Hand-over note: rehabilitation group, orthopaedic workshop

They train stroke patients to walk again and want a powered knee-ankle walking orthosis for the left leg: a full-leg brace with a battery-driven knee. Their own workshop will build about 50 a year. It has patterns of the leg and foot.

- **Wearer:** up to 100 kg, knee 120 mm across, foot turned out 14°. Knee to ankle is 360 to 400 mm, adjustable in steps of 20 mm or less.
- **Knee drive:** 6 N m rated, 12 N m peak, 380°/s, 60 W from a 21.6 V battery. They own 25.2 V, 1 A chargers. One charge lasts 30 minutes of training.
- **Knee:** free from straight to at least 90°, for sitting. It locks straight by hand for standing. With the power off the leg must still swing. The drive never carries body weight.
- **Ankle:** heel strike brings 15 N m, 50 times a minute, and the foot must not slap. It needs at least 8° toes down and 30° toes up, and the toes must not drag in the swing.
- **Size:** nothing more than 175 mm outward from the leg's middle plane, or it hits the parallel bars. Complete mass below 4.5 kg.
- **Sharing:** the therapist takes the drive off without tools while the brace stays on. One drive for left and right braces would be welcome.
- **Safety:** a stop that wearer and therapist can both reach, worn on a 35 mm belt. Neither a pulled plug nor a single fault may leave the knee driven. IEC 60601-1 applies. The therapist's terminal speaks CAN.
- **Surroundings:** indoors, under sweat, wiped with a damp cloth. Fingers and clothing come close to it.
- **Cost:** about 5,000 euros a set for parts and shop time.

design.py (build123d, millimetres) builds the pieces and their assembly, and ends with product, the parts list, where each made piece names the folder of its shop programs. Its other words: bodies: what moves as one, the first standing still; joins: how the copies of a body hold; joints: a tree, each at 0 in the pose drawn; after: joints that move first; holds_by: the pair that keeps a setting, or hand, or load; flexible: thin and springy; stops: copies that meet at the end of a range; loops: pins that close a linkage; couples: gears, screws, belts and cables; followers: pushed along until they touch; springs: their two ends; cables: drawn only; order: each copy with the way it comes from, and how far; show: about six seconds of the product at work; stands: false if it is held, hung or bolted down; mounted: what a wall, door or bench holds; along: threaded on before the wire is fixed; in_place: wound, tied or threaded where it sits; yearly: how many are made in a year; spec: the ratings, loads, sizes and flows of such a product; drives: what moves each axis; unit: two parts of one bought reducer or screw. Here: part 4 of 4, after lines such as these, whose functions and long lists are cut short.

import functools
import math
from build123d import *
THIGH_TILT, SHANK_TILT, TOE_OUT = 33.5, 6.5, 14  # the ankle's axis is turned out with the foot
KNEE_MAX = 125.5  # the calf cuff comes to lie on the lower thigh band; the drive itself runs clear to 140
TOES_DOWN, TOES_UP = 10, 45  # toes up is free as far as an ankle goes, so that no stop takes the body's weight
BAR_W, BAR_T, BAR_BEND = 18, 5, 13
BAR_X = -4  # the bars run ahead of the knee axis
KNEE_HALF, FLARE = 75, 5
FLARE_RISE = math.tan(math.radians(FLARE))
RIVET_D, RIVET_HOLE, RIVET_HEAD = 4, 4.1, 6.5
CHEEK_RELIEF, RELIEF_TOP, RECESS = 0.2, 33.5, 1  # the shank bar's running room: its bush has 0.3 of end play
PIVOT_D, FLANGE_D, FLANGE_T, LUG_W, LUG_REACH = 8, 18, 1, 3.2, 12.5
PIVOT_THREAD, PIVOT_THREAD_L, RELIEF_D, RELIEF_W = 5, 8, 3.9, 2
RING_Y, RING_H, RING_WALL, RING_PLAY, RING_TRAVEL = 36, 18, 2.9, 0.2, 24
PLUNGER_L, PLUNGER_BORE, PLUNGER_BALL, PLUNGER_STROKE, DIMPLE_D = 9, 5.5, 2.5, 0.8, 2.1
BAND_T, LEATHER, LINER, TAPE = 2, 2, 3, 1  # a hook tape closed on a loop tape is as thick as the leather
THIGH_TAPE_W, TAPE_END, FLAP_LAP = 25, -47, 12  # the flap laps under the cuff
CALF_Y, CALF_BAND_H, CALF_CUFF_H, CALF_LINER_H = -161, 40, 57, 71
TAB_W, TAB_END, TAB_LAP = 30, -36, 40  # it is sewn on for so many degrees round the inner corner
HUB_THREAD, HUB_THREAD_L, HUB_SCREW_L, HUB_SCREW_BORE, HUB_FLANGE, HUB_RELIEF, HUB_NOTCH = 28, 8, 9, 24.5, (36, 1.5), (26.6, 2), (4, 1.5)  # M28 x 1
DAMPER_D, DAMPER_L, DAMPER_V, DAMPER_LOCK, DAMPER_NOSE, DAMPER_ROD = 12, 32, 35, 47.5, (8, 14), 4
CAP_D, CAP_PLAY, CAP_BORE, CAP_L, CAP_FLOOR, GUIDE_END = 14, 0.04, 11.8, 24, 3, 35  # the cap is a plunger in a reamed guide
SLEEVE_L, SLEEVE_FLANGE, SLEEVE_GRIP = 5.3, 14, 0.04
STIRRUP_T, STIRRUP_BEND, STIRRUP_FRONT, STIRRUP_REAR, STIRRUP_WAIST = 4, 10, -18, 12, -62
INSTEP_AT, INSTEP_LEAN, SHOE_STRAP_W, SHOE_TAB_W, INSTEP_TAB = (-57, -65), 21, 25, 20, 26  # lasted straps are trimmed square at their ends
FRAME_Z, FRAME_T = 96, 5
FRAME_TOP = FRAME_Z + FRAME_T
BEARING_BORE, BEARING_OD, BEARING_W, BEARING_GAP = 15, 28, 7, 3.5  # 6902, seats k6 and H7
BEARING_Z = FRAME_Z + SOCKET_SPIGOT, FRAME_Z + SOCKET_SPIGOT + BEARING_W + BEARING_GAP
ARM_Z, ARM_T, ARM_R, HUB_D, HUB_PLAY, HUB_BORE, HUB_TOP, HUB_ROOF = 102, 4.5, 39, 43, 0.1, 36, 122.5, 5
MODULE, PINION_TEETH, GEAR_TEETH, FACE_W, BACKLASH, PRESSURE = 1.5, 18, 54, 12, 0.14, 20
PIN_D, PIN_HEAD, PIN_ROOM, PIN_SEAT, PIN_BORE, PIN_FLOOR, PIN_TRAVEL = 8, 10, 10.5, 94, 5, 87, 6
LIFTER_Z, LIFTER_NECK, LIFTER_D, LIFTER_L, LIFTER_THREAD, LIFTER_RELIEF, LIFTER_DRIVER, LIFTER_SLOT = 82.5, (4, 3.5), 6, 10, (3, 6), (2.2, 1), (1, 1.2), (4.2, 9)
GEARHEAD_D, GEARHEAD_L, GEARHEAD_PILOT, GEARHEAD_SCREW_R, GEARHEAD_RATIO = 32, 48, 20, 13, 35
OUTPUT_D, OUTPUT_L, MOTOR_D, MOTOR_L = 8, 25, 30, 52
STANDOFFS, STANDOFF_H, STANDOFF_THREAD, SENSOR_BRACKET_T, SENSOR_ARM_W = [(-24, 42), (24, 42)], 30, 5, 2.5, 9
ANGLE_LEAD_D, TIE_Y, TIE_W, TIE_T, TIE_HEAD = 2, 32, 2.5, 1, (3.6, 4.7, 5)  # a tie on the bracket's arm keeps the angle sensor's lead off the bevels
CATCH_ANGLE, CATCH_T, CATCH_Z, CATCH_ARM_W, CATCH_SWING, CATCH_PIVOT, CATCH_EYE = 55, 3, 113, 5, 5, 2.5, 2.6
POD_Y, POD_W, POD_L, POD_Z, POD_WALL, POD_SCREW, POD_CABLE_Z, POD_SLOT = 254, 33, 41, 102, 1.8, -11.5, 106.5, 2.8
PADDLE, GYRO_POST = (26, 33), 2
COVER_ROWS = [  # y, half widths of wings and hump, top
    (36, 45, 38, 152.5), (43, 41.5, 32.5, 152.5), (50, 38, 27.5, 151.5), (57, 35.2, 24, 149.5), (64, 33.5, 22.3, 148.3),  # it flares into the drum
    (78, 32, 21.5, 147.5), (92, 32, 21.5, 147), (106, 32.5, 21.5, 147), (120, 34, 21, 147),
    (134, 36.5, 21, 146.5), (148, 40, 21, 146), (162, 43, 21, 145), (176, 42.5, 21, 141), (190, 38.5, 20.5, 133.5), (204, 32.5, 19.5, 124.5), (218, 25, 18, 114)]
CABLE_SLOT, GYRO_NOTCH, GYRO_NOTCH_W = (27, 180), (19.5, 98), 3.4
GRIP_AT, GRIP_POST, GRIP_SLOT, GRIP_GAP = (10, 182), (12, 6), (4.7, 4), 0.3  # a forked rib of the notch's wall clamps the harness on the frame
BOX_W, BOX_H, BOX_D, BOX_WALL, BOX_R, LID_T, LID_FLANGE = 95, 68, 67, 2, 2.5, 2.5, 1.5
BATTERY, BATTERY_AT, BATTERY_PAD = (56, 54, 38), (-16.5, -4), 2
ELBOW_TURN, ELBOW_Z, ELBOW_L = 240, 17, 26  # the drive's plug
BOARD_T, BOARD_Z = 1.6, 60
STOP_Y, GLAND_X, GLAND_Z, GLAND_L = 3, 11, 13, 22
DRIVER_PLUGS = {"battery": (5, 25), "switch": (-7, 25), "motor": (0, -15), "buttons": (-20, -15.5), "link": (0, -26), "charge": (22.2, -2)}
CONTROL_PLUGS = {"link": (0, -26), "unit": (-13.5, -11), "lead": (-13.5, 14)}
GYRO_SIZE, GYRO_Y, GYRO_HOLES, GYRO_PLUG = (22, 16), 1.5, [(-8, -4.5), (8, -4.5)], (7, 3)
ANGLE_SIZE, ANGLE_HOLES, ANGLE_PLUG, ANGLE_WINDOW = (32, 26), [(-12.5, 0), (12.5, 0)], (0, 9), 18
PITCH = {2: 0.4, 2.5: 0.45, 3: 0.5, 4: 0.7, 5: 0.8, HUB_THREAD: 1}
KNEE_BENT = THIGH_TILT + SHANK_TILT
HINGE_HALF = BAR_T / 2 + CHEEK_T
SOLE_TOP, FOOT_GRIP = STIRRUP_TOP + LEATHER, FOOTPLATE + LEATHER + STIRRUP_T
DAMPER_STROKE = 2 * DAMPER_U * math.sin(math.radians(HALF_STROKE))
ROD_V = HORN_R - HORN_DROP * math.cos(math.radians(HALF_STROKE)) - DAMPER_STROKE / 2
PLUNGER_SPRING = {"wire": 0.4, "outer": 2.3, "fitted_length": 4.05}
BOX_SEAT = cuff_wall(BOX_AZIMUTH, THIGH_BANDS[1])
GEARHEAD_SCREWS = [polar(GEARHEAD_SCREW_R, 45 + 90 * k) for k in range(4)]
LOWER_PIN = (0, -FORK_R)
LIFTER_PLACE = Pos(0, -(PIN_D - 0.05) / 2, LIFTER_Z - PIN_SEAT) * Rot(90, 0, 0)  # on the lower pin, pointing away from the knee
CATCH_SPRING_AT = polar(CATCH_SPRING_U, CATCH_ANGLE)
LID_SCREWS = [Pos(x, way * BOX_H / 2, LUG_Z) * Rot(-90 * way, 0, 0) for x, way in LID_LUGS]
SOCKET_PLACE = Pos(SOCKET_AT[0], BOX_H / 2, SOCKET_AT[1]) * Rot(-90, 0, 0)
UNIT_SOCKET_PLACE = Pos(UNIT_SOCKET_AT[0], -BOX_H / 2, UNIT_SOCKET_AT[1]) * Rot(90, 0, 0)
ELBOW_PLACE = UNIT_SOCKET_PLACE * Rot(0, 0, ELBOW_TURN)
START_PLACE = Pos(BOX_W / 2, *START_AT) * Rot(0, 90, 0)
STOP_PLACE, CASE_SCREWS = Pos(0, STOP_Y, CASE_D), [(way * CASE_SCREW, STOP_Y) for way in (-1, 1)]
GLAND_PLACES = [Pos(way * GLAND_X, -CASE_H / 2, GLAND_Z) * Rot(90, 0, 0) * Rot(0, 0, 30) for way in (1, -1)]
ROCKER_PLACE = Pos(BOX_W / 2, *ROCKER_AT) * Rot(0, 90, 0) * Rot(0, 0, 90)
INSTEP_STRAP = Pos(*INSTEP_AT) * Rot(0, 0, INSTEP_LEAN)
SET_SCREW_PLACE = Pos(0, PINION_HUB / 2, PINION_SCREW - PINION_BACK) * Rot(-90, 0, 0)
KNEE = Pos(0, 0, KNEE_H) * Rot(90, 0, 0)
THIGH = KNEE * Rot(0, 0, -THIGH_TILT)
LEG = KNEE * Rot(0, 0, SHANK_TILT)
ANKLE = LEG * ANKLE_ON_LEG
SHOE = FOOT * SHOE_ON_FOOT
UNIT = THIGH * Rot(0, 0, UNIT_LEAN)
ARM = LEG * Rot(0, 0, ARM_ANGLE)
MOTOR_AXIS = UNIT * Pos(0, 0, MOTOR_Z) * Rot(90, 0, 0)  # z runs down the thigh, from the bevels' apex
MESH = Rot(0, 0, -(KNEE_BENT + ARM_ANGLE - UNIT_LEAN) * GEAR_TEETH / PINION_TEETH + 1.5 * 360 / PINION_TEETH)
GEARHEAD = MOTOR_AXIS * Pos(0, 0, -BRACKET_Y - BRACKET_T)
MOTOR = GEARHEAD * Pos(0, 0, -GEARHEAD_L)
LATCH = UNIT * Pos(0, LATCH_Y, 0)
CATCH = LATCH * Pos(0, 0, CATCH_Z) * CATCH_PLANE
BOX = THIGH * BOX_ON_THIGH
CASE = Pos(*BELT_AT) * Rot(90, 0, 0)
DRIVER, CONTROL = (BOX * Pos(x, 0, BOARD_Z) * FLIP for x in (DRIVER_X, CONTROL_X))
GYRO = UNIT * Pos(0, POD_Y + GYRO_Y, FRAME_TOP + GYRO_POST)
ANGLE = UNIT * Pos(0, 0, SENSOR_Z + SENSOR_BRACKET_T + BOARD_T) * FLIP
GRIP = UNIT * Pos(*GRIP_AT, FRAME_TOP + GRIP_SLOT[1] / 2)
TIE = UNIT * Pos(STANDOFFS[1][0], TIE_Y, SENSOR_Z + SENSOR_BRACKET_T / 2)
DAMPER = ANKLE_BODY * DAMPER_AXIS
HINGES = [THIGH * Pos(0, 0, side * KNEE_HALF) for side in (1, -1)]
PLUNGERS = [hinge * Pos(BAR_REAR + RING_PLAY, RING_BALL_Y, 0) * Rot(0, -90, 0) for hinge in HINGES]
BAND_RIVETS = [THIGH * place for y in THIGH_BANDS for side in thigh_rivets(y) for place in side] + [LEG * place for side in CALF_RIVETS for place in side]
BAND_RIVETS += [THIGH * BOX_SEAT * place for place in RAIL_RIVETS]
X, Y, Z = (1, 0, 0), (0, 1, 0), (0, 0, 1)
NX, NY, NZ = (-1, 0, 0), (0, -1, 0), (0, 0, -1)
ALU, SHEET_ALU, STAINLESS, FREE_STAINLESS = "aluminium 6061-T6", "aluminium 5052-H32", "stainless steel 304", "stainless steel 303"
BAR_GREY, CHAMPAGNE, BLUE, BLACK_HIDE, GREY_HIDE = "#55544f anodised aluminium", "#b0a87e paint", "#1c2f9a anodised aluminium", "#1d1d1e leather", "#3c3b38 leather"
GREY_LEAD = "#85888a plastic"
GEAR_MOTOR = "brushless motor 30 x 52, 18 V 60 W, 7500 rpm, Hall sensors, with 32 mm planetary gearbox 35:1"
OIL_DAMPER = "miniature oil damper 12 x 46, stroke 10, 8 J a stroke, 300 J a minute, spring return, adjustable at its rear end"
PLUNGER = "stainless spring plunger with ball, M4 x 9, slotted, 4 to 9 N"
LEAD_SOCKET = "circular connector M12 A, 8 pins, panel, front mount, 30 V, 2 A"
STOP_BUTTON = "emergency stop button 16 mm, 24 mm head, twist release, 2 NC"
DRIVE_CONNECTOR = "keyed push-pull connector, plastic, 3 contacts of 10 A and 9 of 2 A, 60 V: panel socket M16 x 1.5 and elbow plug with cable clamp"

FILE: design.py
def spot(place, x=0, y=0, z=0):
    return [round(v, 3) for v in (place * Pos(x, y, z)).position]


def way(place, direction=Z, length=1):
    return [round(v * length, 4) for v in ((place * Pos(*direction)).position - place.position).normalized()]


def copies(name, *numbers):
    return [f"{name}-{k}" for k in numbers]


def every(name, count):
    return copies(name, *range(1, count + 1))


def first(*names):
    return [f"{name}-1" for name in names]


def made(material, finish, *names, **more):
    return {name: {"folder": name.lower().replace(" ", "_"), "material": material, "finish": finish, **more} for name in names}


def thread(male, d, start, end, pitch=None):
    return {"male": male, "d": d, "pitch": pitch or PITCH[d], "from": list(start), "to": list(end)}


def on_axis(male, d, z0, z1, pitch=None):
    return thread(male, d, (0, 0, z0), (0, 0, z1), pitch)


def unit(name, material, finish, grams, *threads):
    return {"bought": name, "material": material, "finish": finish, "grams": grams, **({"threads": list(threads)} if threads else {})}


def rivet(grip):
    return {**unit(f"countersunk solid rivet {RIVET_D} x {grip:g}, set flush", "stainless steel", "stainless steel", round(0.1 * grip + 0.2, 1)), "set": True}


def tape(kind, wide, long):
    return unit(f"sew-on {kind} tape, nylon, {wide} wide, cut to {long}", "fabric", "#3c3b38 fabric", round(0.00035 * wide * long, 1))


def put(names, place=THIGH, direction=Z, travel=60, **more):
    return {"put": names if isinstance(names, list) else [names], "from": way(place, direction), "travel": travel, **more}


def lead_in(name, place, *moves):
    return {"put": [name], "path": [way(place, move, math.hypot(*move)) for move in moves]}


def group(name, base, *steps):
    return {"group": name, "steps": [{"put": base if isinstance(base, list) else [base]}, *steps]}


def via(place, point, direction):
    return ["thigh", spot(place, *point), way(place, direction)]


def cable(d, finish, *points):
    return {"d": d, "finish": finish, "through": list(points)}


def upright(k, name, side, *ring_path):
    """A thigh bar with its cheeks and its ring lock."""
    return [
        group(f"{name} upright", f"{name.capitalize()} thigh bar-1",
              put(f"Right cheek-{k}", THIGH, Z, 30), put(f"Left cheek-{k}", THIGH, NZ, 30), put(copies("Cheek rivet", 2 * k - 1, 2 * k), THIGH, side, 20),
              lead_in(f"Lock ring-{k}", THIGH, *ring_path), put(f"Ring stop-{k}", THIGH, side, 20),
              put([f"Plunger {part}-{k}" for part in ("body", "ball", "spring")], THIGH, X, 15)),
    ]


def plug_at(board, plug, height, aside=0):
    return via(board, (plug[0] + aside, plug[1], BOARD_T + height), NZ)


PIVOT_STEM = on_axis(True, PIVOT_THREAD, -PIVOT_THREAD_L, -RELIEF_W)
EXTENDED, FLEXED = -KNEE_BENT, KNEE_MAX - KNEE_BENT
HEEL_STRIKE, TOE_OFF = TOES_DOWN + SHANK_TILT, SHANK_TILT - TOES_UP
SIDEWAYS, SIDES = way(KNEE), ((1, "outer"), (2, "inner"))

product = {
    "name": "Clip-on knee drive on a knee-ankle-foot orthosis",
    "yearly": 50,
    "pieces": {
        **made(ALU, BAR_GREY, "Outer thigh bar", "Inner thigh bar", "Outer shank bar", "Inner shank bar", "Outer extension", "Inner extension"),
        **made(SHEET_ALU, BAR_GREY, "Lower band", "Calf band"),
        **made(ALU, BAR_GREY, "Upper band", "Box rail"),
        **made(STAINLESS, "stainless steel", "Right cheek", "Left cheek", "Gear shim", "Pinion shim"),
        **made("stainless steel 420", "stainless steel", "Catch"),
        **made(FREE_STAINLESS, "stainless steel", "Lock ring", "Receiver", "Pivot shaft", "Inner spacer", "Outer spacer", "Top pin"),
        **made(FREE_STAINLESS, "stainless steel", "Lower pin", threads=[thread(False, LIFTER_THREAD[0], spot(LIFTER_PLACE), spot(LIFTER_PLACE, z=-PIN_D))]),
        **made(FREE_STAINLESS, "stainless steel", "Pin lifter", threads=[on_axis(True, LIFTER_THREAD[0], -LIFTER_THREAD[1], -LIFTER_RELIEF[1])]),
        **made(FREE_STAINLESS, "stainless steel", "Pivot screw", "Centre stud", threads=[PIVOT_STEM]),
        **made(FREE_STAINLESS, "stainless steel", "Pivot sleeve", threads=[on_axis(False, PIVOT_THREAD, -FLANGE_T, 2 * (HINGE_HALF - RECESS))]),
        **made(FREE_STAINLESS, "stainless steel", "Ankle sleeve", threads=[on_axis(False, PIVOT_THREAD, -STIRRUP_T - FLANGE_T, SLEEVE_L)]),
        **made(STAINLESS, "stainless steel", "Pin spring", "Catch spring"),
        **made("spring steel", "zinc steel", "Toe spring"),
        **made(ALU, "aluminium", "Clamp washer", "Latch block", "Centre socket", "Motor bracket"),
        **made(ALU, "#3a3a3a anodised aluminium", "Upper frame", "Lower frame", "Catch fork"),
        **made("aluminium 7075-T6", "#3a3a3a anodised aluminium", "Footplate"),
        **made(ALU, BLUE, "Ankle plate"),
        **made(ALU, BLUE, "Ankle body", threads=[on_axis(False, HUB_THREAD, 0, HUB_THREAD_L)]),
        **made(ALU, BLUE, "Ankle hub", threads=[on_axis(True, HUB_THREAD, HUB_RELIEF[1], HUB_SCREW_L)]),
        **made(SHEET_ALU, "aluminium", "Sensor bracket"),
        **made("titanium grade 2", "titanium", "Stirrup"),
        **made("alloy steel 42CrMo4", "steel", "Bevel gear", "Bevel pinion"),
        **made("phosphor bronze", "bronze", "Ankle bush", "Thrust washer", "Pivot bush", "Rod cap"),  # greased
        **made("acetal (POM)", "black plastic", "Finger pad"),
        **made("PA12", CHAMPAGNE, "Outer cover", "Gyro pod", "Box"),
        **made("ABS", CHAMPAGNE, "Inner cover", "Fork guard"),
        **made("PA12", "black paint", "Release knob", "Box lid", "Stop lid"),
        **made("PA12", "#e3b800 paint", "Stop case"),
        **made("acrylic", "black plastic", "Face disc"),
        **made("leather", BLACK_HIDE, "Thigh cuff", "Thigh flap", "Calf cuff", "Heel cup", "Outer vamp", "Inner vamp", "Outer toe flap", "Inner toe flap", "Forepart"),
        **made("leather", GREY_HIDE, "Lower strap", "Upper strap", "Calf strap", "Calf tab", "Heel strap", "Instep strap", "Instep tab", "Toe strap", "Toe tab"),
        **made("felt", "white felt", "Thigh liner", "Flap liner", "Calf liner"),
        **made("foam", "black foam", "Midsole", "Fore filler", "Heel filler", "Packing", "Battery pad"),
        **made("foam", "#b9a441 foam", "Insole"),
        **made("rubber", "black rubber", "Tread"),
        **made("FR4", "green", "Driver board", "Control board", "Gyro board", "Angle board"),
        "Cheek rivet": rivet(2 * HINGE_HALF),
        "Band rivet": rivet(BAR_T + BAND_T),
        "Foot rivet": rivet(FOOT_GRIP),
        **{name: {"bought": size, "finish": "stainless steel"} for name, size in {
            "Receiver screw": "ISO7380 M4x8", "Pad screw": "ISO10642 M4x10", "Clamp screw": "ISO10642 M5x14", "Plate screw": "ISO10642 M3x14", "Ankle screw": "ISO7380 M5x12",
            "Grease screw": "ISO4026 M3x4", "Block screw": "ISO4762 M3x20"}.items()},
        **{name: {"bought": size} for name, size in {
            "Sunk screw": "ISO10642 M3x8", "Case screw": "ISO10642 M3x8", "Ear screw": "ISO7380 M3x12", "Frame screw": "ISO10642 M4x12", "Cover screw": "ISO7380 M3x8", "Guard screw": "ISO7380 M3x8",
            "Standoff screw": "ISO7380 M3x6", "Lid screw": "ISO7380 M3x6", "Hub screw": "ISO4762 M3x8", "Gearhead screw": "ISO4762 M3x10",
            "Board screw": "ISO7045 M3x6", "Angle board screw": "ISO7045 M2.5x4", "Gyro board screw": "ISO7045 M2x8",
            "Damper lock": "ISO4026 M3x5", "Pinion screw": "ISO4026 M4x5",
            "Dowel": "ISO2338 3x8", "Ring stop": "ISO2338 2.5x6", "Ankle stop": "ISO2338 6x8", "Catch pivot": "ISO2338 2.5x20",
            "Bearing inner ring": "BEARING 6902", "Bearing outer ring": "BEARING 6902", "Pinion bearing inner ring": "BEARING 6804", "Pinion bearing outer ring": "BEARING 6804",
            "Insert": "INSERT M3x4", "Power switch": "SWITCH rocker", "Gland": "GLAND M12"}.items()},
        **{f"{name} {kind} tape": tape(kind, *size) for name, loop, hook in (
            ("Lower", (THIGH_TAPE_W, 210), (THIGH_TAPE_W, 210)), ("Upper", (THIGH_TAPE_W, 240), (THIGH_TAPE_W, 240)), ("Calf", (CALF_BAND_H, 105), (TAB_W, 85)),
            ("Instep", (SHOE_STRAP_W, 105), (SHOE_TAB_W, 80)), ("Toe", (SHOE_STRAP_W, 60), (SHOE_TAB_W, 50))) for kind, size in (("loop", loop), ("hook", hook))},
        "Circlip": {**unit("shaft circlip DIN 471 15 x 1, groove 14.3 x 1.1", "spring steel", "blackened spring steel", 0.7), "flexible": True},
        "Pinion key": unit("parallel key DIN6885 A 2 x 2 x 16, steel C45", "steel C45", "bright steel", 0.49),
        "Magnet": unit("neodymium disc magnet 6 x 3, magnetised across its diameter", "steel", "nickel", 0.6),
        "Standoff": unit("male-female hexagon standoff M3 x 30 + 5, 5.5 across flats, aluminium", "aluminium", "aluminium", 2.1,
                         on_axis(True, 3, -0.75, -STANDOFF_THREAD), on_axis(False, 3, STANDOFF_H, STANDOFF_H - STANDOFF_THREAD)),
        "Cable tie": unit("nylon cable tie 2.5 x 100, 80 N", "pa6", "black plastic", 0.17),
        "Board spacer": unit("nylon spacer 4 x 2.2 x 2", "pa6", "white plastic", 0.02),
        "Plunger body": unit(PLUNGER, "stainless steel", "stainless steel", 0.64, on_axis(True, 4, -PLUNGER_L, 0)),
        "Plunger ball": unit(PLUNGER, "hardened steel", "hardened steel", 0.064),
        "Plunger spring": unit(PLUNGER, "stainless steel", "stainless steel", 0.03),
        "Damper body": unit(OIL_DAMPER, "steel", "blackened steel", 24),
        "Damper rod": unit(OIL_DAMPER, "steel", "chrome", 4),
        "Gearhead": unit(GEAR_MOTOR, "steel", "steel", 110, *[thread(False, 3, (x, y, 0), (x, y, -6)) for x, y in GEARHEAD_SCREWS]),
        "Gearhead output": unit(GEAR_MOTOR, "steel", "steel", 80),
        "Motor stator": unit(GEAR_MOTOR, "steel", "black paint", 150),
        "Motor rotor": unit(GEAR_MOTOR, "steel", "steel", 45),
        "Battery": unit("lithium-ion battery pack 21.6 V 2 Ah 44 Wh, six 18500 cells, with protection and thermistor", "battery", "blue plastic", 220),
        "Lead socket": unit(LEAD_SOCKET, "brass, nickel plated", "nickel", 21, on_axis(True, 16, -15, 0, 1.5), on_axis(False, 12, -5, 4, 1)),
        "Lead plug": unit("shielded M12 cable plug, A-coded, 8 pins, metal shell 18 x 52", "zinc, nickel plated", "nickel", 23, on_axis(True, 12, 0, 8.5, 1)),
        "Stop button": unit(STOP_BUTTON, "pa6", "red plastic", 14, on_axis(True, 16, -9, 0, 1.5)),
        "Panel nut": unit("panel nut M16 x 1.5", "brass, nickel plated", "nickel", 2.8, on_axis(False, 16, -BOX_WALL - 3, -BOX_WALL, 1.5)),
        "Drive socket": unit(DRIVE_CONNECTOR, "pa6", "black plastic", 6, on_axis(True, 16, -13, 0, 1.5)),
        "Drive plug": unit(DRIVE_CONNECTOR, "pa6", "black plastic", 11),
        "Start button": unit("panel push button 12 mm, momentary, flush, 1 NO, 36 V 2 A", "brass, nickel plated", "nickel", 5.8, on_axis(True, 12, -12, 0, 0.75)),
        "Gland nut": unit("gland locknut M12 x 1.5, 15 across flats", "brass, nickel plated", "nickel", 2.1, on_axis(False, 12, -BOX_WALL - 3, -BOX_WALL, 1.5)),
        "Button nut": unit("panel nut M12 x 0.75", "brass, nickel plated", "nickel", 1.1, on_axis(False, 12, -BOX_WALL - 3, -BOX_WALL, 0.75)),
    },
    "bodies": {
        "thigh": first("Outer thigh bar", "Inner thigh bar", "Upper frame"),
        "shank": first("Outer shank bar", "Inner shank bar", "Outer extension", "Inner extension", "Calf band", "Calf cuff", "Calf liner", "Calf strap", "Calf tab",
                       "Calf loop tape", "Calf hook tape", "Ankle body", "Ankle plate", "Ankle hub", "Thrust washer", "Damper body", "Damper lock", "Grease screw", "Ankle stop")
        + every("Clamp washer", 4) + every("Clamp screw", 4) + copies("Band rivet", 9, 10, 11, 12) + every("Plate screw", 2) + every("Ankle screw", 3) + every("Pivot bush", 3),
        "foot": first("Stirrup", "Ankle bush", "Ankle sleeve", "Footplate", "Forepart", "Packing", "Fore filler", "Heel filler", "Midsole", "Tread", "Insole", "Heel cup", "Heel strap",
                      "Outer vamp", "Inner vamp", "Outer toe flap", "Inner toe flap", "Instep strap", "Instep tab", "Instep loop tape", "Instep hook tape",
                      "Toe strap", "Toe tab", "Toe loop tape", "Toe hook tape") + every("Foot rivet", 4) + ["Pivot screw-2"],
        "arm": first("Lower frame", "Gear shim", "Bevel gear", "Pivot shaft", "Inner spacer", "Circlip", "Magnet", "Catch fork", "Fork guard") + every("Guard screw", 2)
        + every("Bearing inner ring", 2) + every("Hub screw", 10) + every("Dowel", 3) + every("Frame screw", 2) + every("Finger pad", 2) + every("Pad screw", 2),
        "pinion": first("Bevel pinion", "Pinion key", "Pinion screw", "Gearhead output", "Pinion bearing inner ring"),
        "rotor": first("Motor rotor"),
        "lower pin": first("Lower pin", "Pin spring", "Pin lifter"),
        "catch": first("Catch", "Release knob"),
        "rod cap": first("Rod cap", "Toe spring"),
        "damper rod": first("Damper rod"),
        **{f"{side} ring": [f"Lock ring-{k}", f"Plunger body-{k}", f"Plunger spring-{k}"] for k, side in SIDES},
        **{f"{side} ball": [f"Plunger ball-{k}"] for k, side in SIDES},
    },
    "joins": [  # Every screw that goes into metal gets medium thread locker, but those through the ABS inner cover and fork guard: they have a dry nylon patch.
        *[[f"{a}-1", f"{b}-1", "glue"] for a, b in (
            ("Thigh cuff", "Lower band"), ("Thigh cuff", "Upper band"), ("Thigh liner", "Thigh cuff"), ("Flap liner", "Thigh flap"), ("Calf cuff", "Calf band"), ("Calf liner", "Calf cuff"),
            ("Heel cup", "Footplate"), ("Outer vamp", "Footplate"), ("Inner vamp", "Footplate"), ("Outer vamp", "Forepart"), ("Inner vamp", "Forepart"),
            ("Outer toe flap", "Forepart"), ("Inner toe flap", "Forepart"), ("Insole", "Forepart"),
            ("Packing", "Forepart"), ("Fore filler", "Packing"), ("Midsole", "Fore filler"), ("Midsole", "Heel filler"), ("Tread", "Midsole"), ("Insole", "Footplate"),
            ("Heel cup", "Heel filler"), ("Outer vamp", "Fore filler"), ("Inner vamp", "Fore filler"), ("Outer toe flap", "Fore filler"), ("Inner toe flap", "Fore filler"),
            ("Face disc", "Outer cover"), ("Magnet", "Pivot shaft"), ("Release knob", "Catch"), ("Battery pad", "Box lid"))],
        ["Battery-1", "Battery pad-1", "glue"],
        # The thigh flap is sewn to the cuff's inner edge only, and the thigh straps to its outer edge only. Each tab is sewn on at the inner side.
        # Calf cuff, vamp and toe flap open along the front. Each hook tape is sewn under its strap or tab, and closes on the loop tape that it lies on.
        *[[f"{a}-1", f"{b}-1", "sew"] for a, b in (
            ("Thigh flap", "Thigh cuff"), ("Lower strap", "Thigh cuff"), ("Upper strap", "Thigh cuff"), ("Calf strap", "Calf cuff"), ("Calf tab", "Calf strap"),
            ("Heel strap", "Heel cup"), ("Instep strap", "Inner vamp"), ("Instep tab", "Instep strap"), ("Toe strap", "Inner toe flap"), ("Toe tab", "Toe strap"),
            ("Lower loop tape", "Thigh flap"), ("Upper loop tape", "Thigh flap"), ("Calf loop tape", "Calf cuff"), ("Instep loop tape", "Outer vamp"), ("Toe loop tape", "Outer toe flap"),
            ("Lower hook tape", "Lower strap"), ("Upper hook tape", "Upper strap"), ("Calf hook tape", "Calf tab"), ("Instep hook tape", "Instep tab"), ("Toe hook tape", "Toe tab"))],
        *[[a, b, "press"] for a, b in (
            ("Ring stop-1", "Right cheek-1"), ("Ring stop-2", "Left cheek-2"), ("Ankle stop-1", "Inner extension-1"), ("Ankle bush-1", "Stirrup-1"), ("Catch pivot-1", "Latch block-1"),
            ("Dowel-1", "Lower frame-1"), ("Dowel-2", "Lower frame-1"), ("Dowel-3", "Lower frame-1"), ("Dowel-4", "Upper frame-1"), ("Dowel-5", "Upper frame-1"),
            ("Ankle sleeve-1", "Stirrup-1"), ("Bearing inner ring-1", "Pivot shaft-1"), ("Bearing inner ring-2", "Pivot shaft-1"), ("Pinion bearing inner ring-1", "Bevel pinion-1"),
            ("Pivot bush-1", "Outer shank bar-1"), ("Pivot bush-2", "Inner shank bar-1"), ("Pivot bush-3", "Inner extension-1"))],
        ["Pinion bearing outer ring-1", "Motor bracket-1", "glue"],  # retaining compound; the teeth thrust it against its shoulder
        *[[ring, "Upper frame-1", "press"] for ring in every("Bearing outer ring", 2)],  # a push fit in H7, shut in between the lip and the centre socket
        *[[a, b, "press"] for a, b in zip(every("Insert", 18), ["Outer cover-1"] * 4 + ["Gyro pod-1"] + ["Box-1"] * 8 + ["Box lid-1"] * 3 + ["Stop case-1"] * 2)],  # knurled, and melted in with a hot tip
        ["Circlip-1", "Pivot shaft-1", "snap"], ["Power switch-1", "Box-1", "snap"], ["Box lid-1", "Box rail-1", "snap"],
        ["Cable tie-1", "Sensor bracket-1", "tie"],
    ],
    "joints": [
        {"name": "drive", "type": "hinge", "on": "thigh", "moves": "arm", "at": spot(UNIT, z=BEARING_Z[0] + BEARING_W), "axis": SIDEWAYS, "range": [EXTENDED, FLEXED]},
        {"name": "knee", "type": "hinge", "on": "thigh", "moves": "shank", "at": spot(KNEE), "axis": SIDEWAYS, "range": [EXTENDED, FLEXED]},
        {"name": "ankle", "type": "hinge", "on": "shank", "moves": "foot", "at": spot(ANKLE), "axis": way(ANKLE), "range": [TOE_OFF, HEEL_STRIKE], "holds_by": first("Rod cap", "Stirrup")},
        {"name": "pinion", "type": "hinge", "on": "thigh", "moves": "pinion", "at": spot(GEARHEAD), "axis": way(GEARHEAD)},
        {"name": "rotor", "type": "hinge", "on": "thigh", "moves": "rotor", "at": spot(MOTOR), "axis": way(MOTOR)},
        {"name": "lower pin", "type": "slide", "on": "arm", "moves": "lower pin", "at": spot(ARM, *LOWER_PIN, PIN_SEAT), "axis": SIDEWAYS, "range": [0, PIN_TRAVEL]},
        {"name": "catch", "type": "hinge", "on": "thigh", "moves": "catch", "at": spot(CATCH), "axis": way(CATCH, NZ), "range": [0, CATCH_SWING]},
        *[{"name": name, "type": "slide", "on": "shank", "moves": body, "at": spot(DAMPER), "axis": way(DAMPER), "range": [0, round(DAMPER_STROKE, 2)]}
          for name, body in (("cap", "rod cap"), ("damper", "damper rod"))],
        *[joint for k, side in SIDES for joint in (
            {"name": f"{side} lock", "type": "slide", "on": "thigh", "moves": f"{side} ring", "at": spot(HINGES[k - 1], BAR_X, RING_Y), "axis": way(THIGH, NY), "range": [0, RING_TRAVEL],
             "after": {"drive": EXTENDED}, "holds_by": [f"Plunger ball-{k}", f"{side.capitalize()} thigh bar-1"]},
            {"name": f"{side} detent", "type": "slide", "on": f"{side} ring", "moves": f"{side} ball", "at": spot(PLUNGERS[k - 1]), "axis": way(THIGH, X), "range": [0, PLUNGER_STROKE]})],
    ],
    "loops": [{"between": ["arm", "shank"], "type": "slot", "at": spot(ARM, *LOWER_PIN, KNEE_HALF), "axis": SIDEWAYS, "along": way(LEG, Y)}],
    "stops": [
        {"joint": "knee", "at": EXTENDED, "between": first("Outer shank bar", "Outer thigh bar")},
        {"joint": "knee", "at": FLEXED, "between": first("Calf liner", "Lower band")},
        *[{"joint": "ankle", "at": end, "between": first("Stirrup", "Ankle stop")} for end in (TOE_OFF, HEEL_STRIKE)],
        {"joint": "cap", "at": 0, "between": first("Rod cap", "Ankle plate")},
        {"joint": "lower pin", "at": 0, "between": first("Lower pin", "Catch fork")},
        {"joint": "lower pin", "at": PIN_TRAVEL, "between": first("Lower pin", "Lower frame")},
        {"joint": "catch", "at": 0, "between": first("Catch", "Latch block")},
        {"joint": "catch", "at": CATCH_SWING, "between": first("Catch", "Top pin")},
        *[stop for k, side in SIDES for stop in (
            {"joint": f"{side} lock", "at": 0, "between": [f"Lock ring-{k}", f"Ring stop-{k}"]},
            {"joint": f"{side} lock", "at": RING_TRAVEL, "between": [f"Lock ring-{k}", f"Right cheek-{k}"]})],
    ],
    "couples": [
        {"follows": "pinion", "drive": "drive", "ratio": -GEAR_TEETH / PINION_TEETH, "between": first("Bevel pinion", "Bevel gear")},
        {"follows": "rotor", "drive": "pinion", "ratio": GEARHEAD_RATIO, "between": first("Motor rotor", "Gearhead output"), "unit": True},
    ],
    "followers": [
        {"joint": "cap", "between": first("Rod cap", "Stirrup"), "toward": -1},
        {"joint": "damper", "between": first("Damper rod", "Rod cap"), "toward": -1},  # by the damper's own return spring
        *[{"joint": f"{side} detent", "between": [f"Plunger ball-{k}", f"{side.capitalize()} thigh bar-1"], "toward": -1} for k, side in SIDES],
    ],
    "springs": [
        {"copy": "Pin spring-1", "from": ["lower pin", spot(ARM, *LOWER_PIN, PIN_FLOOR)], "to": ["arm", spot(ARM, *LOWER_PIN, ARM_Z)]},
        {"copy": "Catch spring-1", "from": ["thigh", spot(LATCH, *CATCH_SPRING_AT, FRAME_TOP)], "to": ["catch", spot(LATCH, *CATCH_SPRING_AT, CATCH_Z - CATCH_ARM_W / 2)]},
        {"copy": "Toe spring-1", "from": ["rod cap", spot(DAMPER, z=ROD_V + CAP_FLOOR)], "to": ["shank", spot(DAMPER, z=DAMPER_V)]},
        *[{"copy": f"Plunger spring-{k}", "from": [f"{side} ring", spot(PLUNGERS[k - 1], z=-PLUNGER_BORE)], "to": [f"{side} ball", spot(PLUNGERS[k - 1], z=PLUNGER_SPRING["fitted_length"] - PLUNGER_BORE)]}
          for k, side in SIDES],
    ],
    # 0.076 N m at the motor, 105:1, 78% through gearhead and bevels. It helps the swing and carries no payload: the wearer stands on the shoe.
    "drives": [{"joint": "drive", "by": first("Motor stator", "Motor rotor"), "rated": 6, "peak": 12, "speed": 380, "brake": False}],
    # Rails: battery 21.6 V, 10 A fuse and power switch on the driver board. Behind the stop transistor the motor rail, 7.6 A peak,
    # feeds three half bridges. A suppressor takes what the motor sends back.
    # A relay holds that transistor on. The start button pulls the relay in, and it holds itself through the stop button: after a stop,
    # or with the power just switched on, the rail stays dead until the start button is pressed. The controller reads the relay through the stop button's second contact (RUN, its timer's
    # break input) and the rail (VMON), so that it starts from no torque and finds a transistor that has failed shut.
    # Two 10 milliohm shunts in the phases, amplified to 0.2 V an ampere, give the torque (1.58 N m an ampere), which the controller limits to 12 N m.
    # It also limits the speed to 380 degrees a second, and ends the session when the battery is down to 18 V.
    # The controller makes 3.3 V, 0.15 A, for itself, the Hall sensors, the angle board and the gyro board; the driver makes 3.3 V, 5 mA, for its amplifiers.
    # Motor phases, Hall sensors, angle sensor and gyro: the 5 mm harness, which ends in a plug under the box. The angle's and the gyro's leads join it behind the motor.
    # Its eight signal cores lie in a screen of their own, which goes through the plug's ninth small contact to the controller's ground; each signal has an RC filter there.
    # The grey lead takes the stop circuit to the stop button on the belt, and CAN on from there to the therapist's terminal: with the lead pulled out the drive is stopped.
    # A resettable fuse of 0.1 A on the driver board feeds the stop circuit, so that a core shorted to its screen can't heat the lead.
    # Each of its pairs has a grounded screen, and the two cores of a stop contact lie in different pairs. In the box the second contact's cores run beside CAN to the controller.
    # A 25.2 V, 1 A charger takes the lead's place; it reaches the battery through a pin of its own, a diode and the fuse. No brake, no fan.
    "cables": [
        cable(5, "black rubber", via(MOTOR, (-11, -3, -MOTOR_L), NZ), via(UNIT, (-9, 177, 113), (0.3, 0.4, -0.7)), *[via(GRIP, (face * GRIP_POST[1] / 2, 0, 0), X) for face in (-1, 1)],
              via(UNIT * Pos(*CABLE_SLOT, FRAME_Z), (2, 1, -1), (0.66, -0.1, -0.75)),
              via(THIGH, (53, 177, 73), (1, 0, -0.3)), via(BOX * ELBOW_PLACE, (ELBOW_L, 0, ELBOW_Z), NX)),
        cable(ANGLE_LEAD_D, "black rubber", via(ANGLE, (*ANGLE_PLUG, -3), NZ), via(UNIT, (4, 10, 145), (1, 0.2, 0.6)), via(UNIT, (27.5, 18, 140), (0.6, 0.6, -1)),
              via(TIE, ((SENSOR_ARM_W + ANGLE_LEAD_D) / 2, 0, 0), Y), via(UNIT, (28.5, 45, 123), (-0.4, 0.5, -0.8)),
              via(UNIT, (21, 56, 114), (-0.3, 1, -0.2)), via(UNIT, (20, 70, 111), Y), via(UNIT, (20, 140, 110), Y), via(UNIT, (16, 167, 119), (-0.7, 0.4, 0.6)), via(MOTOR, (9, 0, -MOTOR_L), Z)),
        cable(3, "black rubber", via(GYRO, (*GYRO_PLUG, POD_CABLE_Z - FRAME_TOP - GYRO_POST), X), via(UNIT, (POD_W / 2, POD_Y + GYRO_Y + GYRO_PLUG[1], POD_CABLE_Z), X),
              via(UNIT, (27, 247, 103), (0, -1, -0.3)), via(UNIT, (GYRO_NOTCH[0], COVER_ROWS[-1][0] + 3, GYRO_NOTCH[1]), NY), via(UNIT, (GYRO_NOTCH[0], 205, GYRO_NOTCH[1] + 1), (0, -1, 0.2)),
              via(UNIT, (18.5, 183, 115), (-0.1, -0.7, 0.7)), via(MOTOR, (10, 5, -MOTOR_L), Z)),
        cable(2, "black rubber", via(BOX * UNIT_SOCKET_PLACE, (0, 0, -15), NZ), via(BOX, (19.5, -7, 40), (-0.3, 0, 1)), plug_at(DRIVER, DRIVER_PLUGS["motor"], 9)),
        cable(2, "black rubber", via(BOX * UNIT_SOCKET_PLACE, (-3, 0, -13), NZ), via(BOX, (15, -11, 41), (-0.7, 0.1, 0.7)), via(BOX, (2, -11, 45.5), NX), plug_at(CONTROL, CONTROL_PLUGS["unit"], 4)),
        cable(1, "grey plastic", via(DRIVER, (*DRIVER_PLUGS["link"], BOARD_T + 4), Z), via(BOX, (-4, -26, 46), NX), plug_at(CONTROL, CONTROL_PLUGS["link"], 4)),
        cable(2, "grey plastic", via(BOX * SOCKET_PLACE, (0, 0, -17), NZ), via(BOX, (17.5, 3, 28), Z), via(BOX, (4, 8, 45.5), NX), plug_at(CONTROL, CONTROL_PLUGS["lead"], 4)),
        cable(1.6, "red plastic", via(BOX * SOCKET_PLACE, (2, -2, -17), NZ), via(BOX, (18, -2, 30), Z), via(BOX, (6, -2, 45), NX), plug_at(DRIVER, DRIVER_PLUGS["charge"], 5)),

        *[wire for pole, colour in ((-1, "red plastic"), (1, "black plastic")) for wire in (
            cable(1.6, colour, via(BOX, (BATTERY_AT[0] + BATTERY[0] / 2, 19, 31 - 2 * pole), X), plug_at(DRIVER, DRIVER_PLUGS["battery"], 9, 2 * pole)),
            cable(1.6, "red plastic", via(BOX * ROCKER_PLACE, (3.5 * pole, 0, -16), NZ), plug_at(DRIVER, DRIVER_PLUGS["switch"], 13, -2.75 * pole)),
            cable(1, "yellow plastic", via(BOX * SOCKET_PLACE, (2.75 * pole, 0.6, -18), NZ), via(BOX, (27 + pole, -6, 22), (0.3, -0.7, 0.7)), via(BOX, (35, -16 + pole, 44), (0.4, -0.1, 1)),
                  plug_at(DRIVER, (DRIVER_PLUGS["buttons"][0], DRIVER_PLUGS["buttons"][1] - 2 + pole), 5)),
            cable(1, "yellow plastic", via(CASE * GLAND_PLACES[0], (pole, 0, -7), NZ), via(CASE, (8.5 + 1.5 * pole, -9, 6), (-0.3, 0.7, -0.7)), via(CASE * STOP_PLACE, (4 * pole, 0, -23.5), Y)),
            cable(1, "yellow plastic", via(CASE * GLAND_PLACES[0], (0.6 * pole, -1.5, -7), NZ), via(CASE, (8.5 + 0.6 * pole, -9, 4.8), (-0.3, 0.7, -0.7)), via(CASE * STOP_PLACE, (4 / 3 * pole, 0, -23.5), Y)),
            cable(1, "green plastic", via(BOX * START_PLACE, (2.5 * pole, 0, -22), NZ), via(BOX, (24, -8 + pole, 47), (0.6, -0.5, 0.6)),
                  plug_at(DRIVER, (DRIVER_PLUGS["buttons"][0], DRIVER_PLUGS["buttons"][1] + 2 + pole), 5)))],
        cable(2, "grey plastic", via(CASE * GLAND_PLACES[0], (0, 0, -7), NZ), via(CASE, (0, -9, GLAND_Z), NX), via(CASE * GLAND_PLACES[1], (0, 0, -7), Z)),
        cable(6, GREY_LEAD, via(BOX * SOCKET_PLACE, (0, 0, 47.5), Z), via(CASE, (9, -98, 0), Y), via(CASE * GLAND_PLACES[0], (0, 0, GLAND_L), NZ)),
        cable(6, GREY_LEAD, via(CASE * GLAND_PLACES[1], (0, 0, GLAND_L), Z), via(CASE, (-7, -78, 15), (0.5, -1, 0)), via(CASE, (33, -119, 15), (1, -0.7, 0)),
              via(CASE, (58, -129, 15), X), via(CASE, (76, -112, 15), (0.3, 1, 0)), via(CASE, (80, -44, 15), Y)),
    ],
    "order": [
        *upright(1, "outer", Z, (0, 25, 0), (0, 220, 220 * FLARE_RISE)),
        *upright(2, "inner", NZ, (0, 24.2, 0), (0, 18, 3), (0, 200, -200 * FLARE_RISE)),
        group("lid", "Box lid-1", *[put(f"Insert-{14 + k}", BOX * place, Z, 20) for k, place in enumerate(LID_SCREWS)], put("Battery pad-1", BOX), put("Battery-1", BOX)),
        group("flap", "Thigh flap-1", put("Flap liner-1", THIGH, X, 130), put(first("Lower loop tape", "Upper loop tape"), THIGH, NX, 130)),
        *[group(f"{name.lower()} strap", f"{name} strap-1", put(f"{name} hook tape-1", THIGH, X, 130)) for name in ("Lower", "Upper")],
        group("calf tab", "Calf tab-1", put("Calf hook tape-1", LEG, (1, 0, -1))),
        group("upper band", "Upper band-1", put("Box rail-1", THIGH * BOX_SEAT), put(copies("Band rivet", 13, 14, 15, 16), THIGH * BOX_SEAT)),
        group("thigh part", "@outer upright",
              put("Receiver-1"), put(every("Receiver screw", 2)), put("Lower band-1", THIGH, X, 130), put("@upper band", THIGH, X, 130), put("@inner upright", THIGH, NZ),
              put(copies("Band rivet", 1, 2, 5, 6), BAND_RIVETS[0]), put(copies("Band rivet", 3, 4, 7, 8), BAND_RIVETS[2]),
              put("Thigh cuff-1", THIGH, Y, 230), put("Thigh liner-1", THIGH, Y, 230), put("@flap", THIGH, NX), put("@lower strap", THIGH, NX, 130), put("@upper strap", THIGH, NX, 130)),

        group("outer vamp", "Outer vamp-1", put("Instep loop tape-1", SHOE)),
        group("inner vamp", "Inner vamp-1", put("Instep strap-1", SHOE, NZ)),
        group("outer toe flap", "Outer toe flap-1", put("Toe loop tape-1", SHOE)),
        group("inner toe flap", "Inner toe flap-1", put("Toe strap-1", SHOE, NZ)),
        group("instep tab", "Instep tab-1", put("Instep hook tape-1", SHOE * INSTEP_STRAP, NY, 80)),
        group("toe tab", "Toe tab-1", put("Toe hook tape-1", SHOE, NY)),
        group("heel", "Heel cup-1", put("Heel strap-1", SHOE, Y)),
        group("upper", "Footplate-1",
              put("@heel", SHOE, X, 100), put("@outer vamp", SHOE), put("@inner vamp", SHOE, NZ), put("Forepart-1", SHOE, NX),
              put("@outer toe flap", SHOE), put("@inner toe flap", SHOE, NZ),
              put("@instep tab", SHOE * INSTEP_STRAP, Y, 130), put("@toe tab", SHOE, Y), put("Packing-1", SHOE, NY)),
        group("damper", first("Damper body", "Damper rod"), put("Toe spring-1", DAMPER, NZ), put("Rod cap-1", DAMPER, NZ)),
        group("ankle joint", "Ankle body-1", put("@damper", DAMPER, NZ, 80), put(first("Damper lock", "Grease screw"), ANKLE)),
        group("inner extension", "Inner extension-1", put("Ankle stop-1", ANKLE), put("Pivot bush-3", ANKLE, NZ)),
        *[group(f"{side} shank bar", f"{side.capitalize()} shank bar-1", put(f"Pivot bush-{k}", THIGH, NZ)) for k, side in SIDES],
        group("lower leg", "Stirrup-1",
              lead_in("Ankle sleeve-1", ANKLE, (0, 0, 20), (0, 60, 0)), put("Ankle bush-1", ANKLE), put("@ankle joint", ANKLE),
              *[lead_in(name, ANKLE, (0, 0, -15), (0, 120, 0)) for name in first("Thrust washer", "Ankle plate", "Ankle hub")], put(every("Plate screw", 2), ANKLE, NZ, 130),
              put("@upper", SHOE, Y, 200), put(every("Foot rivet", 4), SHOE, Y, 200),
              put(first("Fore filler", "Heel filler"), SHOE, NY), put("Midsole-1", SHOE, NY), put("Tread-1", SHOE, NY), put("Insole-1", SHOE, NX, 260),
              put("Outer extension-1"), put(every("Ankle screw", 3)),
              put("@inner extension", ANKLE, NZ), put("Pivot screw-2", ANKLE, NZ),
              put("Calf band-1", LEG, X, 100), put(copies("Band rivet", 9, 10)), put(copies("Band rivet", 11, 12), THIGH, NZ),
              put("Calf cuff-1", LEG, Y, 100), put("Calf liner-1", LEG, Y, 100), put(first("Calf strap", "Calf loop tape"), LEG, NX, 100), put("@calf tab", LEG, NX, 100),
              put("@outer shank bar"), put(copies("Clamp washer", 1, 2)), put(copies("Clamp screw", 1, 2)),
              put("@inner shank bar", THIGH, NZ), put(copies("Clamp washer", 3, 4), THIGH, NZ), put(copies("Clamp screw", 3, 4), THIGH, NZ)),

        group("box", "Box-1",
              put(copies("Insert", *range(6, 14)), BOX, NZ, 80), put(first("Driver board", "Control board"), BOX, NZ, 80), put(every("Board screw", 8), BOX, NZ, 80),
              put("Power switch-1", BOX * ROCKER_PLACE),
              put(first("Drive socket", "Drive plug"), BOX * UNIT_SOCKET_PLACE), lead_in("Panel nut-3", BOX, (0, 16, 0), (0, 0, -60)),
              put("Start button-1", BOX * START_PLACE), lead_in("Button nut-1", BOX, (-23, 0, 0), (0, 8, 0), (0, 0, -60)),
              put("Lead socket-1", BOX * SOCKET_PLACE), lead_in("Panel nut-1", BOX, (0, -20, 0), (0, 0, -40)),
              put("@lid", BOX, NZ, 80), *[put(f"Lid screw-{1 + k}", BOX * place, Z, 20) for k, place in enumerate(LID_SCREWS)], put("Lead plug-1", BOX * SOCKET_PLACE)),
        group("stop case", "Stop case-1",
              put(copies("Insert", 17, 18), CASE, NZ), put("Stop button-1", CASE), put("Panel nut-2", CASE, NZ),
              put(every("Gland", 2), CASE, NY), *[lead_in(nut, CASE, (0, 7, 0), (0, 0, -30)) for nut in every("Gland nut", 2)],
              put("Stop lid-1", CASE, NZ), put(every("Case screw", 2), CASE, NZ)),
        group("brace", "@thigh part",
              put("@lower leg", LEG, NY, 100),
              lead_in("Pivot sleeve-1", THIGH, (0, 0, -20), (0, -60, 0), (-200, 0, 0)), put("Centre stud-1"),
              lead_in("Pivot sleeve-2", THIGH, (0, 0, 20), (0, -60, 0), (-200, 0, 0)), put("Pivot screw-1", THIGH, NZ)),

        group("fork", "Catch fork-1", put("Lower pin-1"), put("Pin spring-1")),
        group("arm", "Lower frame-1",
              put("Dowel-1"), put(copies("Dowel", 2, 3), THIGH, NZ), put("Gear shim-1"), put("Bevel gear-1"), put(every("Hub screw", 6)),
              put("@fork", THIGH, NZ), put(every("Frame screw", 2)), put("Pivot shaft-1"), put(copies("Hub screw", 7, 8, 9, 10)), put("Magnet-1")),
        group("gear motor", first("Gearhead", "Gearhead output", "Motor stator", "Motor rotor"), put("Pinion key-1", GEARHEAD * MESH, X, 20)),
        group("pinion", "Bevel pinion-1", put(first("Pinion bearing inner ring", "Pinion bearing outer ring"), GEARHEAD, NZ)),
        group("motor", "Motor bracket-1",
              put("@gear motor", GEARHEAD, NZ), put(every("Gearhead screw", 4), GEARHEAD),
              put("Pinion shim-1", GEARHEAD), put("@pinion", GEARHEAD), put("Pinion screw-1", MOTOR_AXIS * MESH * SET_SCREW_PLACE)),
        group("angle sensor", "Sensor bracket-1", put("Angle board-1"), put(every("Angle board screw", 2))),
        group("latch", "Latch block-1",
              put("Top pin-1", THIGH, NZ), put("Catch-1", THIGH, NZ), put("Catch pivot-1", CATCH), put("Release knob-1", CATCH, X), put("Catch spring-1", THIGH, NZ)),
        group("pod", "Gyro pod-1", put("Insert-5", THIGH, NZ)),
        group("cover", "Outer cover-1", put(every("Insert", 4), THIGH, NZ), put("Face disc-1")),
        group("drive unit", "Upper frame-1",
              put(copies("Dowel", 4, 5)), put(["Bearing outer ring-2", "Bearing inner ring-2"], THIGH, NZ), put(first("Inner spacer", "Outer spacer"), THIGH, NZ),
              put(["Bearing outer ring-1", "Bearing inner ring-1"], THIGH, NZ),
              put("@arm"), put("Circlip-1", THIGH, NZ), put("Centre socket-1", THIGH, NZ), put(every("Sunk screw", 3), THIGH, NZ),
              put("@motor"), put(copies("Frame screw", 3, 4), THIGH, NZ),
              put(every("Standoff", 2)), put("@angle sensor"), put(every("Standoff screw", 2)), {"put": ["Cable tie-1"], "in_place": "tied"},
              put("@latch"), put(every("Block screw", 2)),
              put(every("Board spacer", 2)), put("Gyro board-1"), put(every("Gyro board screw", 2)), put("@pod"), put("Sunk screw-4", THIGH, NZ),
              put("Inner cover-1", THIGH, NZ), put(every("Cover screw", 4), THIGH, NZ), put("@cover", travel=80), put(copies("Cover screw", 5, 6) + every("Ear screw", 2), THIGH, NZ),
              put("Fork guard-1", THIGH, NZ), put(every("Guard screw", 2), THIGH, NZ), put("Pin lifter-1", ARM * LIFTER_PLACE), put("Finger pad-1", THIGH, NZ), put("Pad screw-1", THIGH, NZ)),
        {"put": ["@drive unit"]},
        put("@brace", THIGH, NZ, aside={name: way(CATCH, NX, 1.7) for name in first("Catch", "Release knob")}),  # the receiver swings the catch aside on its pivot
        # The drive comes off by hand: lift the lower pin, swing the arm off the bar, press the knob and pull.
        lead_in("Finger pad-2", LEG, (0, 0, -20), (200, 0, 0)), lead_in("Pad screw-2", LEG, (0, 0, -20), (200, 0, 0)),
        put("@box", THIGH * BOX_SEAT, Y, 80),  # it comes off by hand: thumb on the tab, lift; the drive's plug pulls out
        put("@stop case", CASE),
    ],
    "show": [
        move for stride in range(2) for move in (
            {"move": {"drive": 28, "ankle": 0}, "seconds": 0.7},
            {"move": {"drive": EXTENDED + 3, "ankle": SHANK_TILT}, "seconds": 1},
            {"move": {"drive": EXTENDED + 15, "ankle": HEEL_STRIKE - 2}, "seconds": 0.5},
            {"move": {"drive": 0, "ankle": SHANK_TILT - 14}, "seconds": 0.8})
    ],
    "stands": False,
    "mounted": first("Thigh cuff"),  # the wearer's thigh holds it
    "spec": {
        "grams": 3300,
        "volts": 21.6, "watts": 60,
        "loads": [{"joint": "drive", "newton_metres": 12}, {"joint": "ankle", "newton_metres": 15}],  # the drive's peak; the heel strike of a 100 kg wearer
    },
}
